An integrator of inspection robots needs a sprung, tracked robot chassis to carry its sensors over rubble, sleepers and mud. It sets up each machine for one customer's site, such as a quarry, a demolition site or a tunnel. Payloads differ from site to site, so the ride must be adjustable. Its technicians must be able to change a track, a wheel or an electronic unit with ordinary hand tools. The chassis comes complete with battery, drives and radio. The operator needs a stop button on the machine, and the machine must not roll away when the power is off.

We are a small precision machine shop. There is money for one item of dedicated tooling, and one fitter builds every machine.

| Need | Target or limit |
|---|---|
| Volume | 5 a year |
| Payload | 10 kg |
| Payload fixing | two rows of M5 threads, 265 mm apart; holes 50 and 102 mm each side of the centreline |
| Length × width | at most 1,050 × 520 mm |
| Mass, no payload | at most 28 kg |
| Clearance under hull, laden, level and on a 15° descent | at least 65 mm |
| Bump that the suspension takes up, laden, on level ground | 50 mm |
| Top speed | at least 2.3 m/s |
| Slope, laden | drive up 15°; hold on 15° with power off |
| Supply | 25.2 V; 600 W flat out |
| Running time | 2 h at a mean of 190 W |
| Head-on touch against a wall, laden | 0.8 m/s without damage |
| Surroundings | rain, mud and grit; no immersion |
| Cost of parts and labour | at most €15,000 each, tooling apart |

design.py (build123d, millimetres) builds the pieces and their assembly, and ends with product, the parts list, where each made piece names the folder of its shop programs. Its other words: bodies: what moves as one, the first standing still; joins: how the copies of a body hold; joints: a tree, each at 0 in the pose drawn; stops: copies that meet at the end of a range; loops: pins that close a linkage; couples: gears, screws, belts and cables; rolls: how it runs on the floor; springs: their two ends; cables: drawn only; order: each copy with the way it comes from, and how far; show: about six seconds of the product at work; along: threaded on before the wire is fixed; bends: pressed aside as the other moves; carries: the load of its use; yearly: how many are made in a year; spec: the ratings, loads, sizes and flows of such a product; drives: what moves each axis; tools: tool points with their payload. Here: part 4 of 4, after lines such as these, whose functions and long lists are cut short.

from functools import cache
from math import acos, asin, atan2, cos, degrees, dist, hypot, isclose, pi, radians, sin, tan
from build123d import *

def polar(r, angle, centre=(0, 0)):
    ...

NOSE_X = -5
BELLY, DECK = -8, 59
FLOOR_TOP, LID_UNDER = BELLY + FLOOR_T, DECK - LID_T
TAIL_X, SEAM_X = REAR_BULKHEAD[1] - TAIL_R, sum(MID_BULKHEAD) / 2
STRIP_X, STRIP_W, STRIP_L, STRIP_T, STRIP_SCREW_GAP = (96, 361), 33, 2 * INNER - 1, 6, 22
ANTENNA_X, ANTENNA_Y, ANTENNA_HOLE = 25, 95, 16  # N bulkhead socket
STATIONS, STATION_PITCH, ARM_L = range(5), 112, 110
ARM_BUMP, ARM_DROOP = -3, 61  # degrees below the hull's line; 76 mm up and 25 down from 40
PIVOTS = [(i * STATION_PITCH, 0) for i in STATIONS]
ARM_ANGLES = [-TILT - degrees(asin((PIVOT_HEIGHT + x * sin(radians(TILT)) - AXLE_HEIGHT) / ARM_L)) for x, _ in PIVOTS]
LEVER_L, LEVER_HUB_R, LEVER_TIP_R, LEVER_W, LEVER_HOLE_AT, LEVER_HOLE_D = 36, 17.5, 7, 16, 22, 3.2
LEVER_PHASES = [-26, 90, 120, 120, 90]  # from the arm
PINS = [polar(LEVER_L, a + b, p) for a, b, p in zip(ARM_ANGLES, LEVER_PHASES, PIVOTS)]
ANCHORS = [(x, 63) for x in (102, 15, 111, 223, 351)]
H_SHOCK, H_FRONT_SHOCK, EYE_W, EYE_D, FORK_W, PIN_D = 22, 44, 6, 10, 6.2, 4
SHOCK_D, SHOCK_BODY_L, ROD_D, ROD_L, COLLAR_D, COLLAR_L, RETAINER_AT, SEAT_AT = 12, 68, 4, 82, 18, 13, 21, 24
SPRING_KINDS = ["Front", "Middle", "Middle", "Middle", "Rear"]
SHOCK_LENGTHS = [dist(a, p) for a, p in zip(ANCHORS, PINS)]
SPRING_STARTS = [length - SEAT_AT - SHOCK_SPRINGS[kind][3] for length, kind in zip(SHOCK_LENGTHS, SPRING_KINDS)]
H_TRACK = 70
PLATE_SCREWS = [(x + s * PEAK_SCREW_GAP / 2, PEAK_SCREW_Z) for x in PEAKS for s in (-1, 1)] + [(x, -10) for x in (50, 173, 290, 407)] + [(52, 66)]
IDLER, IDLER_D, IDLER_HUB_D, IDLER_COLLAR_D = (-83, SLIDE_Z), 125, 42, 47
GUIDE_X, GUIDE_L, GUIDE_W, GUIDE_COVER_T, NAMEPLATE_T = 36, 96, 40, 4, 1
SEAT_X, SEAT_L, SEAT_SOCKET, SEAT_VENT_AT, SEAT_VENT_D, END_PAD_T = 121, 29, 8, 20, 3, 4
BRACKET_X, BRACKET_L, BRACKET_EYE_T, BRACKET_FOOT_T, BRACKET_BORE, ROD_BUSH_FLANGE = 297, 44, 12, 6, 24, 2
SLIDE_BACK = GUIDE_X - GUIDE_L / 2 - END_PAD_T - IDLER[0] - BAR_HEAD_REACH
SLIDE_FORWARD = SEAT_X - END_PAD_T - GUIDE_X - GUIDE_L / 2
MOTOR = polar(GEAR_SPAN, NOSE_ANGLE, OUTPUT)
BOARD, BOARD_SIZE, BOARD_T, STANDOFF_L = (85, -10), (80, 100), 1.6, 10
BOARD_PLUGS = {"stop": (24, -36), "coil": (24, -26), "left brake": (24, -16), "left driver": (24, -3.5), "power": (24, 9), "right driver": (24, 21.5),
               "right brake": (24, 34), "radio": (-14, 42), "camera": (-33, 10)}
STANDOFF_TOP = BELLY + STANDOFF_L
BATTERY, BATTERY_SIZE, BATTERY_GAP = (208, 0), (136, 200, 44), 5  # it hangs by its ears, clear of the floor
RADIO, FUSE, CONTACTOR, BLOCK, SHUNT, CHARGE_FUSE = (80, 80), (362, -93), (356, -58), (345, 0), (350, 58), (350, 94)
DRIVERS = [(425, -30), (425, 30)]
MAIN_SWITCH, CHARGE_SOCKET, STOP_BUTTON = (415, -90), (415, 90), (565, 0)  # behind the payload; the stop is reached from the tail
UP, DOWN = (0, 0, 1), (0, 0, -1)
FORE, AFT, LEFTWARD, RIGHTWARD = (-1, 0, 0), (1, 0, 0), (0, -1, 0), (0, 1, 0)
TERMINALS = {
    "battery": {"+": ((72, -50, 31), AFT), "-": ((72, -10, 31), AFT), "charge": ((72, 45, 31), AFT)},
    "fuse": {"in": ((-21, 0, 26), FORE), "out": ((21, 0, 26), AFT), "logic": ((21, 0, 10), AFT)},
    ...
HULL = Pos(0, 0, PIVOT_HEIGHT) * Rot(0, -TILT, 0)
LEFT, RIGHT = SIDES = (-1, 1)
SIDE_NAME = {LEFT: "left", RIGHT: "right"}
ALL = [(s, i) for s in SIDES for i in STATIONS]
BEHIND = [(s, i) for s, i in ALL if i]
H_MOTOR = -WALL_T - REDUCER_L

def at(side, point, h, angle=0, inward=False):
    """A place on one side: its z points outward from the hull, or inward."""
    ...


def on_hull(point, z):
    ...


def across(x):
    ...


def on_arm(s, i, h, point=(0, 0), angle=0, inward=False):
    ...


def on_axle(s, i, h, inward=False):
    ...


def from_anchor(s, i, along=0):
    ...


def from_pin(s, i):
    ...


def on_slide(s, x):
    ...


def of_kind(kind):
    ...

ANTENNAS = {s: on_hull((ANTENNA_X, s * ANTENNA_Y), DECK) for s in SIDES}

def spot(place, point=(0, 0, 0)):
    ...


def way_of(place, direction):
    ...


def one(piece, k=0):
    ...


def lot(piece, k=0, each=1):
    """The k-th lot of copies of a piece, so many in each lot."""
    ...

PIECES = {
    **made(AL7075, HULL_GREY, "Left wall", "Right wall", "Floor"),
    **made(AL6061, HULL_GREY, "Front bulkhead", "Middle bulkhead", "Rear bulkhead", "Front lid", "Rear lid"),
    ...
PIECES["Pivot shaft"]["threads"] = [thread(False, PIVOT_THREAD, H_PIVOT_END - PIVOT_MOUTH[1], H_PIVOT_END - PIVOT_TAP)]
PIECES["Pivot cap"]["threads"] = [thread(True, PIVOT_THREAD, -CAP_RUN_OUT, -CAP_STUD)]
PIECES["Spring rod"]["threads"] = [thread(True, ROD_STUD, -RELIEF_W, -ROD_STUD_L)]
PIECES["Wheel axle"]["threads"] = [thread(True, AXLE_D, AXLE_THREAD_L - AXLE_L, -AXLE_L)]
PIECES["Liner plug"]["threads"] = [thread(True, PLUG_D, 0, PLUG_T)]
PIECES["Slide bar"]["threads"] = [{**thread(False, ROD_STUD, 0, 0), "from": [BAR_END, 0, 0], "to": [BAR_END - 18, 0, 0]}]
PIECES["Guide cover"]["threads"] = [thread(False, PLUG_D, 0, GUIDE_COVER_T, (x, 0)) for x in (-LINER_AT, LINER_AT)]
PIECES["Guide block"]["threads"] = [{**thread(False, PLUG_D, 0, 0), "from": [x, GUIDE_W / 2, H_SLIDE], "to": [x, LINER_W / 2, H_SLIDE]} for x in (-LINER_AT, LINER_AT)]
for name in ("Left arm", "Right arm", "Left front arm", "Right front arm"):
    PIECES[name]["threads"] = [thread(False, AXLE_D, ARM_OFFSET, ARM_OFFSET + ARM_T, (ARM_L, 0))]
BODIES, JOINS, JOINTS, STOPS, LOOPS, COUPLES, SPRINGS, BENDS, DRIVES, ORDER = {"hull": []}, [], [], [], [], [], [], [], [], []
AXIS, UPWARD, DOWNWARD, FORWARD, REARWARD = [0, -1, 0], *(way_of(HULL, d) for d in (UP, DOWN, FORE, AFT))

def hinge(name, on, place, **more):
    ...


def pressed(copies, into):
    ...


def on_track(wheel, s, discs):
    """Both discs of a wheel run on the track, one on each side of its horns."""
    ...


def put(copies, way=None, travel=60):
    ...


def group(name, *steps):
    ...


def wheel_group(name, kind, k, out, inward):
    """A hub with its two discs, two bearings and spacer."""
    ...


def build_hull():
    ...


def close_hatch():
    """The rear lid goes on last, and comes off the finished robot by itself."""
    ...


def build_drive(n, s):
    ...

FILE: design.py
def build_station(s, i):
    k, side, out, inward = ALL.index((s, i)), SIDE_NAME[s], [0, s, 0], [0, -s, 0]
    n, my = SIDES.index(s), lambda piece: one(piece, k)
    arm, wheel, shock, rod = (f"{side} {part} {i + 1}" for part in ("arm", "wheel", "shock", "shock rod"))
    arm_piece = one(f"{side.title()} arm", i - 1) if i else f"{side.title()} front arm-1"
    lever, pin = (one("Lever", BEHIND.index((s, i))), one("Lever pin", BEHIND.index((s, i)))) if i else (f"{side.title()} front lever-1", one("Front lever pin", n))
    spring = one(f"{SPRING_KINDS[i]} spring", of_kind(SPRING_KINDS[i]).index((s, i)))
    BODIES[arm] = [arm_piece, lever, pin, *lot("Arm screw", k, 3), *lot("Wheel bearing inner", k, 2),
                   *map(my, ("Pivot bush", "Inner bush", "Wheel spacer", "Wheel standoff", "Wheel axle", "Axle nut"))] + ([] if i else [one("Shoe", n), *lot("Shoe screw", n, 2)])
    BODIES[shock], BODIES[rod] = [my("Shock body"), my("Shock collar")], [my("Shock rod"), my("Shock retainer")]
    travel = [-ARM_DROOP - ARM_ANGLES[i], -ARM_BUMP - ARM_ANGLES[i]]
    hinge(arm, "hull", on_arm(s, i, H_SHOCK), range=travel, holds_by="load")
    hinge(wheel, arm, on_axle(s, i, H_TRACK))
    hinge(shock, "hull", from_anchor(s, i))
    JOINTS.append({"name": rod, "type": "slide", "on": shock, "moves": rod, "at": spot(from_anchor(s, i, SHOCK_BODY_L)), "axis": way_of(from_anchor(s, i), UP),
                   "range": [dist(ANCHORS[i], polar(LEVER_L, LEVER_PHASES[i] - a, PIVOTS[i])) - SHOCK_LENGTHS[i] for a in (ARM_BUMP, ARM_DROOP)]})
    LOOPS.append({"between": [rod, arm], "at": spot(from_pin(s, i)), "axis": AXIS})
    STOPS.extend({"joint": arm, "at": end, "between": [arm_piece, my("Bumper")]} for end in travel)
    SPRINGS.append({"copy": spring, "from": [shock, spot(from_anchor(s, i, SPRING_STARTS[i]))], "to": [rod, spot(from_pin(s, i), (0, 0, SEAT_AT))]})
    on_track(wheel, s, lot("Wheel disc", k, 2))
    BENDS.append([one("Track", n), my("Wheel hub")])
    pressed([my("Pivot bush"), my("Inner bush")], lever)
    swing = group(arm, put(arm_piece), put(lever, out), put(lot("Arm screw", k, 3), inward), put(my("Inner bush"), inward), put(my("Pivot bush"), out),
                  put(my("Wheel standoff"), out), put(wheel_group(wheel, "Wheel", k, out, inward), out), put(my("Wheel axle"), out, 70), put(my("Axle nut"), inward))
    down_shock = way_of(from_anchor(s, i), UP)
    strut = group(shock, put([my("Shock body"), my("Shock rod")]), put(my("Shock collar"), down_shock, 130), put(spring, down_shock, 130),
                  {"put": [my("Shock retainer")], "path": [way_of(from_pin(s, i), (0, 0, 2)), way_of(from_pin(s, i), (-30, 0, 0))]},
                  put(my("Shock anchor"), [-v for v in down_shock], 30), put(my("Anchor pin"), out))
    lift = way_of(at(s, PINS[i], 0, ARM_ANGLES[i] + LEVER_PHASES[i]), (14, 0, 0))
    screws = lot("Anchor screw", BEHIND.index((s, i)), 2) if i else lot("Front anchor screw", n, 2)
    return ([put(swing, out, 90), put(my("Pivot cap"), out)],
            [{"put": [strut], "path": [lift, [0, s * 90, 0]]} if i else put(strut, out), put(screws, out), put(pin, out)])


def build_suspension(n, s):
    out, wall, plate = [0, s, 0], f"{SIDE_NAME[s].title()} wall-1", f"{SIDE_NAME[s].title()} side plate-1"
    stations = [build_station(s, i) for i in STATIONS]
    pressed(lot("Plate dowel", n, 2), wall)
    pressed(lot("Pivot shaft", n, 5), plate)
    with_shafts = group(f"{SIDE_NAME[s]} side plate", put(plate), put(lot("Pivot shaft", n, 5), [0, -s, 0]))
    ORDER.extend([put(lot("Plate dowel", n, 2), out), put(with_shafts, out, 120), put(lot("Plate screw", n, len(PLATE_SCREWS)), out),
                  put(lot("Bumper", n, 5), out), put(lot("Bumper screw", n, 5), out),
                  *[step for arm, _ in stations[::-1] for step in arm], *[step for _, shock in stations[1:] for step in shock],
                  put(lot("Triangle post", n, 3), out), put(one("Triangle plate", n), out), put(lot("Triangle screw", n, 3), out), *stations[0][1],
                  put(one("Shoe", n), out), put(lot("Shoe screw", n, 2), out)])


def build_slide(n, s):
    side, out, inward = SIDE_NAME[s], [0, s, 0], [0, -s, 0]
    slide, idler, my = f"{side} slide", f"{side} idler", lambda piece: one(piece, n)
    BODIES[slide] = [*map(my, ("Slide bar", "Spring seat", "Spring rod", "Idler axle", "Idler spacer", "Idler standoff", "Idler screw")), *lot("End pad", n, 2), *lot("Idler bearing inner", n, 2)]
    JOINTS.append({"name": slide, "type": "slide", "on": "hull", "moves": slide, "at": spot(on_slide(s, GUIDE_X)), "axis": REARWARD, "range": [-SLIDE_FORWARD, SLIDE_BACK], "holds_by": "load"})
    hinge(idler, slide, at(s, IDLER, H_TRACK))
    STOPS.extend({"joint": slide, "at": end, "between": [pad, my("Guide block")]} for end, pad in zip((SLIDE_BACK, -SLIDE_FORWARD), lot("End pad", n, 2)))
    SPRINGS.append({"copy": my("Slide spring"), "from": [slide, spot(on_slide(s, SEAT_X + SEAT_L))], "to": ["hull", spot(on_slide(s, BRACKET_X - ROD_BUSH_FLANGE))]})
    on_track(idler, s, lot("Idler disc", n, 2))
    pressed([my("Rod bush")], my("Spring bracket"))
    JOINS.extend([pad, on, "glue"] for pad, on in zip(lot("End pad", n, 2), (my("Slide bar"), my("Spring seat"))))
    bar = group(slide, put(my("Slide bar")), put(one("End pad", 2 * n), REARWARD, 210), put(one("Liner", 2 * n + n), REARWARD, 170), put(one("Liner", 2 * n + 1 - n), REARWARD, 100),
                put(one("End pad", 2 * n + 1), REARWARD), put(my("Spring seat"), REARWARD),
                put(my("Idler standoff"), out), put(wheel_group(idler, "Idler", n, out, inward), out), put(my("Idler axle"), out), put(my("Idler screw"), inward))
    bracket = group(f"{side} spring bracket", put(my("Spring bracket")), put(my("Rod bush"), FORWARD))
    ORDER.extend([put(my("Guide block"), out), put(lot("Guide screw", n, 4), out), put(bracket, out), put(lot("Bracket screw", n, 4), out),
                  put(bar, out, 90), put(my("Slide spring"), out), {"put": [my("Spring rod")], "path": [[200 * v for v in REARWARD], [0, s * 90, 0]]},
                  put(my("Guide cover"), out), put(lot("Guide cover screw", n, 6), out), put(lot("Liner plug", 2 * n, 2), out), put(lot("Liner plug", 2 * n + 1, 2), UPWARD)])


build_hull()
for n, s in enumerate(SIDES):
    build_suspension(n, s)
    build_slide(n, s)
    build_drive(n, s)
close_hatch()
ORDER.append(put("Nameplate-1", [0, LEFT, 0]))
JOINS.append(["Nameplate-1", "Guide cover-1", "glue"])  # double-sided tape, which peels off to reach the screws


def terminal(place, kind, name):
    point, way = TERMINALS[kind][name]
    return spot(place, point), way_of(place, way)


def on_floor(kind, point, name):
    return terminal(on_hull(point, FLOOR_TOP), kind, name)


def in_lid(kind, point, name):
    return terminal(on_hull(point, DECK), kind, name)


def on_board(name, aside=0):
    x, y = BOARD_PLUGS[name]
    return spot(on_hull(BOARD, STANDOFF_TOP + BOARD_T), (x, y + aside, 0)), UPWARD


def cable(d, colour, start, end, *bends):
    """From terminal to terminal, through points of the hull at which it heads the way given."""
    points = [start, *[(spot(HULL, p), way_of(HULL, way)) for p, way in bends], (end[0], [-v for v in end[1]])]
    return {"d": d, "finish": f"{colour} rubber", "through": [["hull", *p] for p in points]}


LANE_Z, DROP_R = 48, 25
PHASE_X, PHASE_Y, PHASE_Z = 473, 45, {"U": 10, "V": 20, "W": 30}  # a motor's leads pass one above the other


def to_board(d, colour, start, plug, joins_at, *bends, aside=0):
    """A lead that runs forward over the battery and drops onto its plug."""
    x, y = BOARD[0] + BOARD_PLUGS[plug][0], BOARD[1] + BOARD_PLUGS[plug][1] + aside
    return cable(d, colour, start, on_board(plug, aside), *bends, ((joins_at, y, LANE_Z), FORE), ((x + DROP_R, y, LANE_Z), FORE), ((x, y, LANE_Z - DROP_R), DOWN))


def drive_cables(s, driver):
    side, motor = SIDE_NAME[s], at(s, MOTOR, H_MOTOR)
    return [*[cable(3.2, colour, on_floor("block", BLOCK, f"{side} {pole}"), on_floor("driver", driver, pole)) for pole, colour in (("+", "red"), ("-", "black"))],
            *[cable(3.2, "blue", on_floor("driver", driver, phase), terminal(motor, "motor", phase), ((PHASE_X, s * PHASE_Y, z), (1, 2 * s, 1))) for phase, z in PHASE_Z.items()],
            cable(3, "grey", terminal(motor, "encoder", "signals"), on_floor("driver", driver, "encoder")),
            to_board(2.5, "black", terminal(motor, "brake", "coil"), f"{side} brake", 420, ((SEAM_X, s * 26, 37), (-1, 0, 0.25))),
            to_board(3, "grey", on_floor("driver", driver, "command"), f"{side} driver", 330)]


# Battery rail, 25.2 V, 24 A, 60 A peak: battery, 40 A fuse, contactor and terminal block in 6 mm2; from the block three branches in 2.5 mm2, each behind
#   its own 20 A fuse, to the two drivers and the shunt regulator. This clamps the rail at 30.5 V when the battery is full or the contactor opens:
#   it takes 620 W in a stop and 150 W down a slope, and gives the heat to the floor.
# Motors, 12 A and 30 A peak each: three phases of 2.5 mm2 from their driver. Encoders, 5 V 30 mA from their driver: a six-core cable each.
# Drivers: a four-core command cable each from the main board (enable, CAN high, CAN low, ground).
# Logic rail, 25.2 V, 1.2 A: 3 A fuse, main switch, main board (fused at 2 A) and back to the block. With the switch off the contactor is open.
# Coil rail, 25.2 V, 0.7 A: from the board through the stop button and back; it feeds the contactor (2 W) and both brakes (7 W each).
#   Each coil has a two-core cable and a low-side switch on the board, so the stop button or a lost radio link cuts the drives and drops the brakes.
# 5 V rail, 1.1 A, from the board's converter: radio (six cores, and a coaxial lead to each antenna) and camera (four cores).
# 3.3 V rail, 50 mA, on the board: controller, CAN transceiver and inertial sensor.
# Charging, 29.4 V 5 A: socket, blocking diode and 7.5 A fuse, the battery's protection board; the socket's pins are dead without a charger.
# Plugs on the board are alike only where their pins are: supply JST VH 2; coils XH 2, stop button XH 3, drivers XH 4, radio XH 6; camera PH 4.
CABLES = [
    cable(4.4, "red", on_floor("battery", BATTERY, "+"), on_floor("fuse", FUSE, "in"), ((300, -50, 26), AFT), ((319, -71.5, 24), LEFTWARD)),
    cable(4.4, "red", on_floor("fuse", FUSE, "out"), on_floor("contactor", CONTACTOR, "in"), ((400, -75.5, 23), RIGHTWARD)),
    cable(2, "red", on_floor("fuse", FUSE, "logic"), in_lid("switch", MAIN_SWITCH, "in"), ((432, MAIN_SWITCH[1], 5), AFT), ((447.5, MAIN_SWITCH[1], 20.5), UP), ((432, MAIN_SWITCH[1], 36), FORE)),
    cable(4.4, "red", on_floor("contactor", CONTACTOR, "out"), on_floor("block", BLOCK, "+"), ((305, -33, 11), RIGHTWARD)),
    cable(4.4, "black", on_floor("battery", BATTERY, "-"), on_floor("block", BLOCK, "-")),
    *[cable(3.2, colour, on_floor("block", BLOCK, f"shunt {pole}"), on_floor("shunt", SHUNT, pole)) for pole, colour in (("+", "red"), ("-", "black"))],
    cable(4, "black", in_lid("socket", CHARGE_SOCKET, "leads"), on_floor("guard", CHARGE_FUSE, "in"),
          ((430, 84, 26), (1, -0.4, 0)), ((444, 78, 12), DOWN), ((430, 82, 0), (-1, 0.3, 0)), ((395, 94, 6), (-1, 0, 0.15))),
    cable(4, "black", on_floor("guard", CHARGE_FUSE, "out"), on_floor("battery", BATTERY, "charge"), ((308, 70, 18), LEFTWARD)),
    *[lead for s, driver in zip(SIDES, DRIVERS) for lead in drive_cables(s, driver)],
    to_board(2.5, "black", in_lid("stop", STOP_BUTTON, "contacts"), "stop", 380, ((565, -45, 44), LEFTWARD), ((565, -60, 29), DOWN), ((565, -45, 14), RIGHTWARD),
             ((565, -15, 14), RIGHTWARD), ((550, 0, 14), FORE), ((505, 0, 24), (-1, 0, 0.3)), ((SEAM_X, -14, 38), (-1, -0.3, 0.2))),
    to_board(2.5, "black", on_floor("contactor", CONTACTOR, "coil"), "coil", 280, ((332, -45, LANE_Z), (-1, 0.3, 0))),
    to_board(2, "red", in_lid("switch", MAIN_SWITCH, "out"), "power", 250, ((385, -72, 50), (-0.5, 1, 0.2)), ((350, -40, 52.5), (-1, 0.6, 0)), ((295, -8, 52.5), (-1, 0.4, 0)), aside=-2),
    to_board(2, "black", on_floor("block", BLOCK, "board -"), "power", 319, aside=2),
    cable(3.5, "grey", on_floor("radio", RADIO, "data"), on_board("radio"), ((71, 48.5, 34), LEFTWARD), ((71, 32, 17), DOWN)),
    cable(3, "black", terminal(across(NOSE_X), "camera", "video"), on_board("camera")),
    cable(2.8, "black", terminal(ANTENNAS[RIGHT], "antenna", "coax"), on_floor("radio", RADIO, "right"),
          ((38, 97, 28), AFT), ((95, 97, 28), AFT), ((107, 85, 28), LEFTWARD), ((95, 73, 28), FORE), ((28, 78, 28), FORE), ((14, 88, 17), DOWN), ((27, ANTENNA_Y, 5), AFT)),
    cable(2.8, "black", terminal(ANTENNAS[LEFT], "antenna", "coax"), on_floor("radio", RADIO, "left"),
          ((ANTENNA_X, -ANTENNA_Y, 25), DOWN), ((ANTENNA_X, -75, 5), RIGHTWARD), ((ANTENNA_X, 52, 5), RIGHTWARD))]

PAYLOAD_KG = 10
KNOCK = 250
SHOW_TURN, SHOW_BUMPS, SHOW_SLIDE = 60, (10, 30, 33, 33, 6), 25


def over_plank(step):
    move = {f"{side} arm {i + 1}": SHOW_BUMPS[i] * (i == step - 1) for side in SIDE_NAME.values() for i in STATIONS}
    move |= {f"{side} sprocket": SHOW_TURN * (step + 1) for side in SIDE_NAME.values()}
    move |= {f"{side} slide": SHOW_SLIDE * (step < 1) for side in SIDE_NAME.values()}
    return {"move": move, "seconds": 0.7, "steady": True}


product = {
    "name": "Suspended tracked robot",
    "yearly": 5,
    "pieces": PIECES, "bodies": BODIES, "joins": JOINS, "joints": JOINTS, "stops": STOPS, "loops": LOOPS, "couples": COUPLES, "springs": SPRINGS, "bends": BENDS,
    "drives": DRIVES, "cables": CABLES, "order": ORDER,
    "rolls": {"along": [-1, 0, 0], "wheels": [[f"{SIDE_NAME[s]} wheel 3", *lot("Wheel disc", ALL.index((s, 2)), 2)] for s in SIDES], "driven_by": "left wheel 3"},
    "tools": [{"on": "Front lid-1", "at": spot(on_hull((sum(STRIP_X) / 2, 0), DECK)), "payload_kg": PAYLOAD_KG}],
    "carries": [{"on": lot("Deck strip", 0, 2), "newtons": 10 * PAYLOAD_KG}],
    "spec": {"grams": 22000, "size": [905, 465, None], "volts": 25.2, "watts": 600, "run_hours": 2,  # 600 W flat out; 2 hours at a mean of 190 W
             "loads": [{"on": copy, "newtons": KNOCK, "way": [0, 0, 1]} for copy in ("Wheel hub-3", "Idler hub-1", "Sprocket-1")]},
    "show": [*[over_plank(step) for step in range(7)], {"move": {"left sprocket": 8 * SHOW_TURN, "right sprocket": 6 * SHOW_TURN}, "seconds": 1}],
}
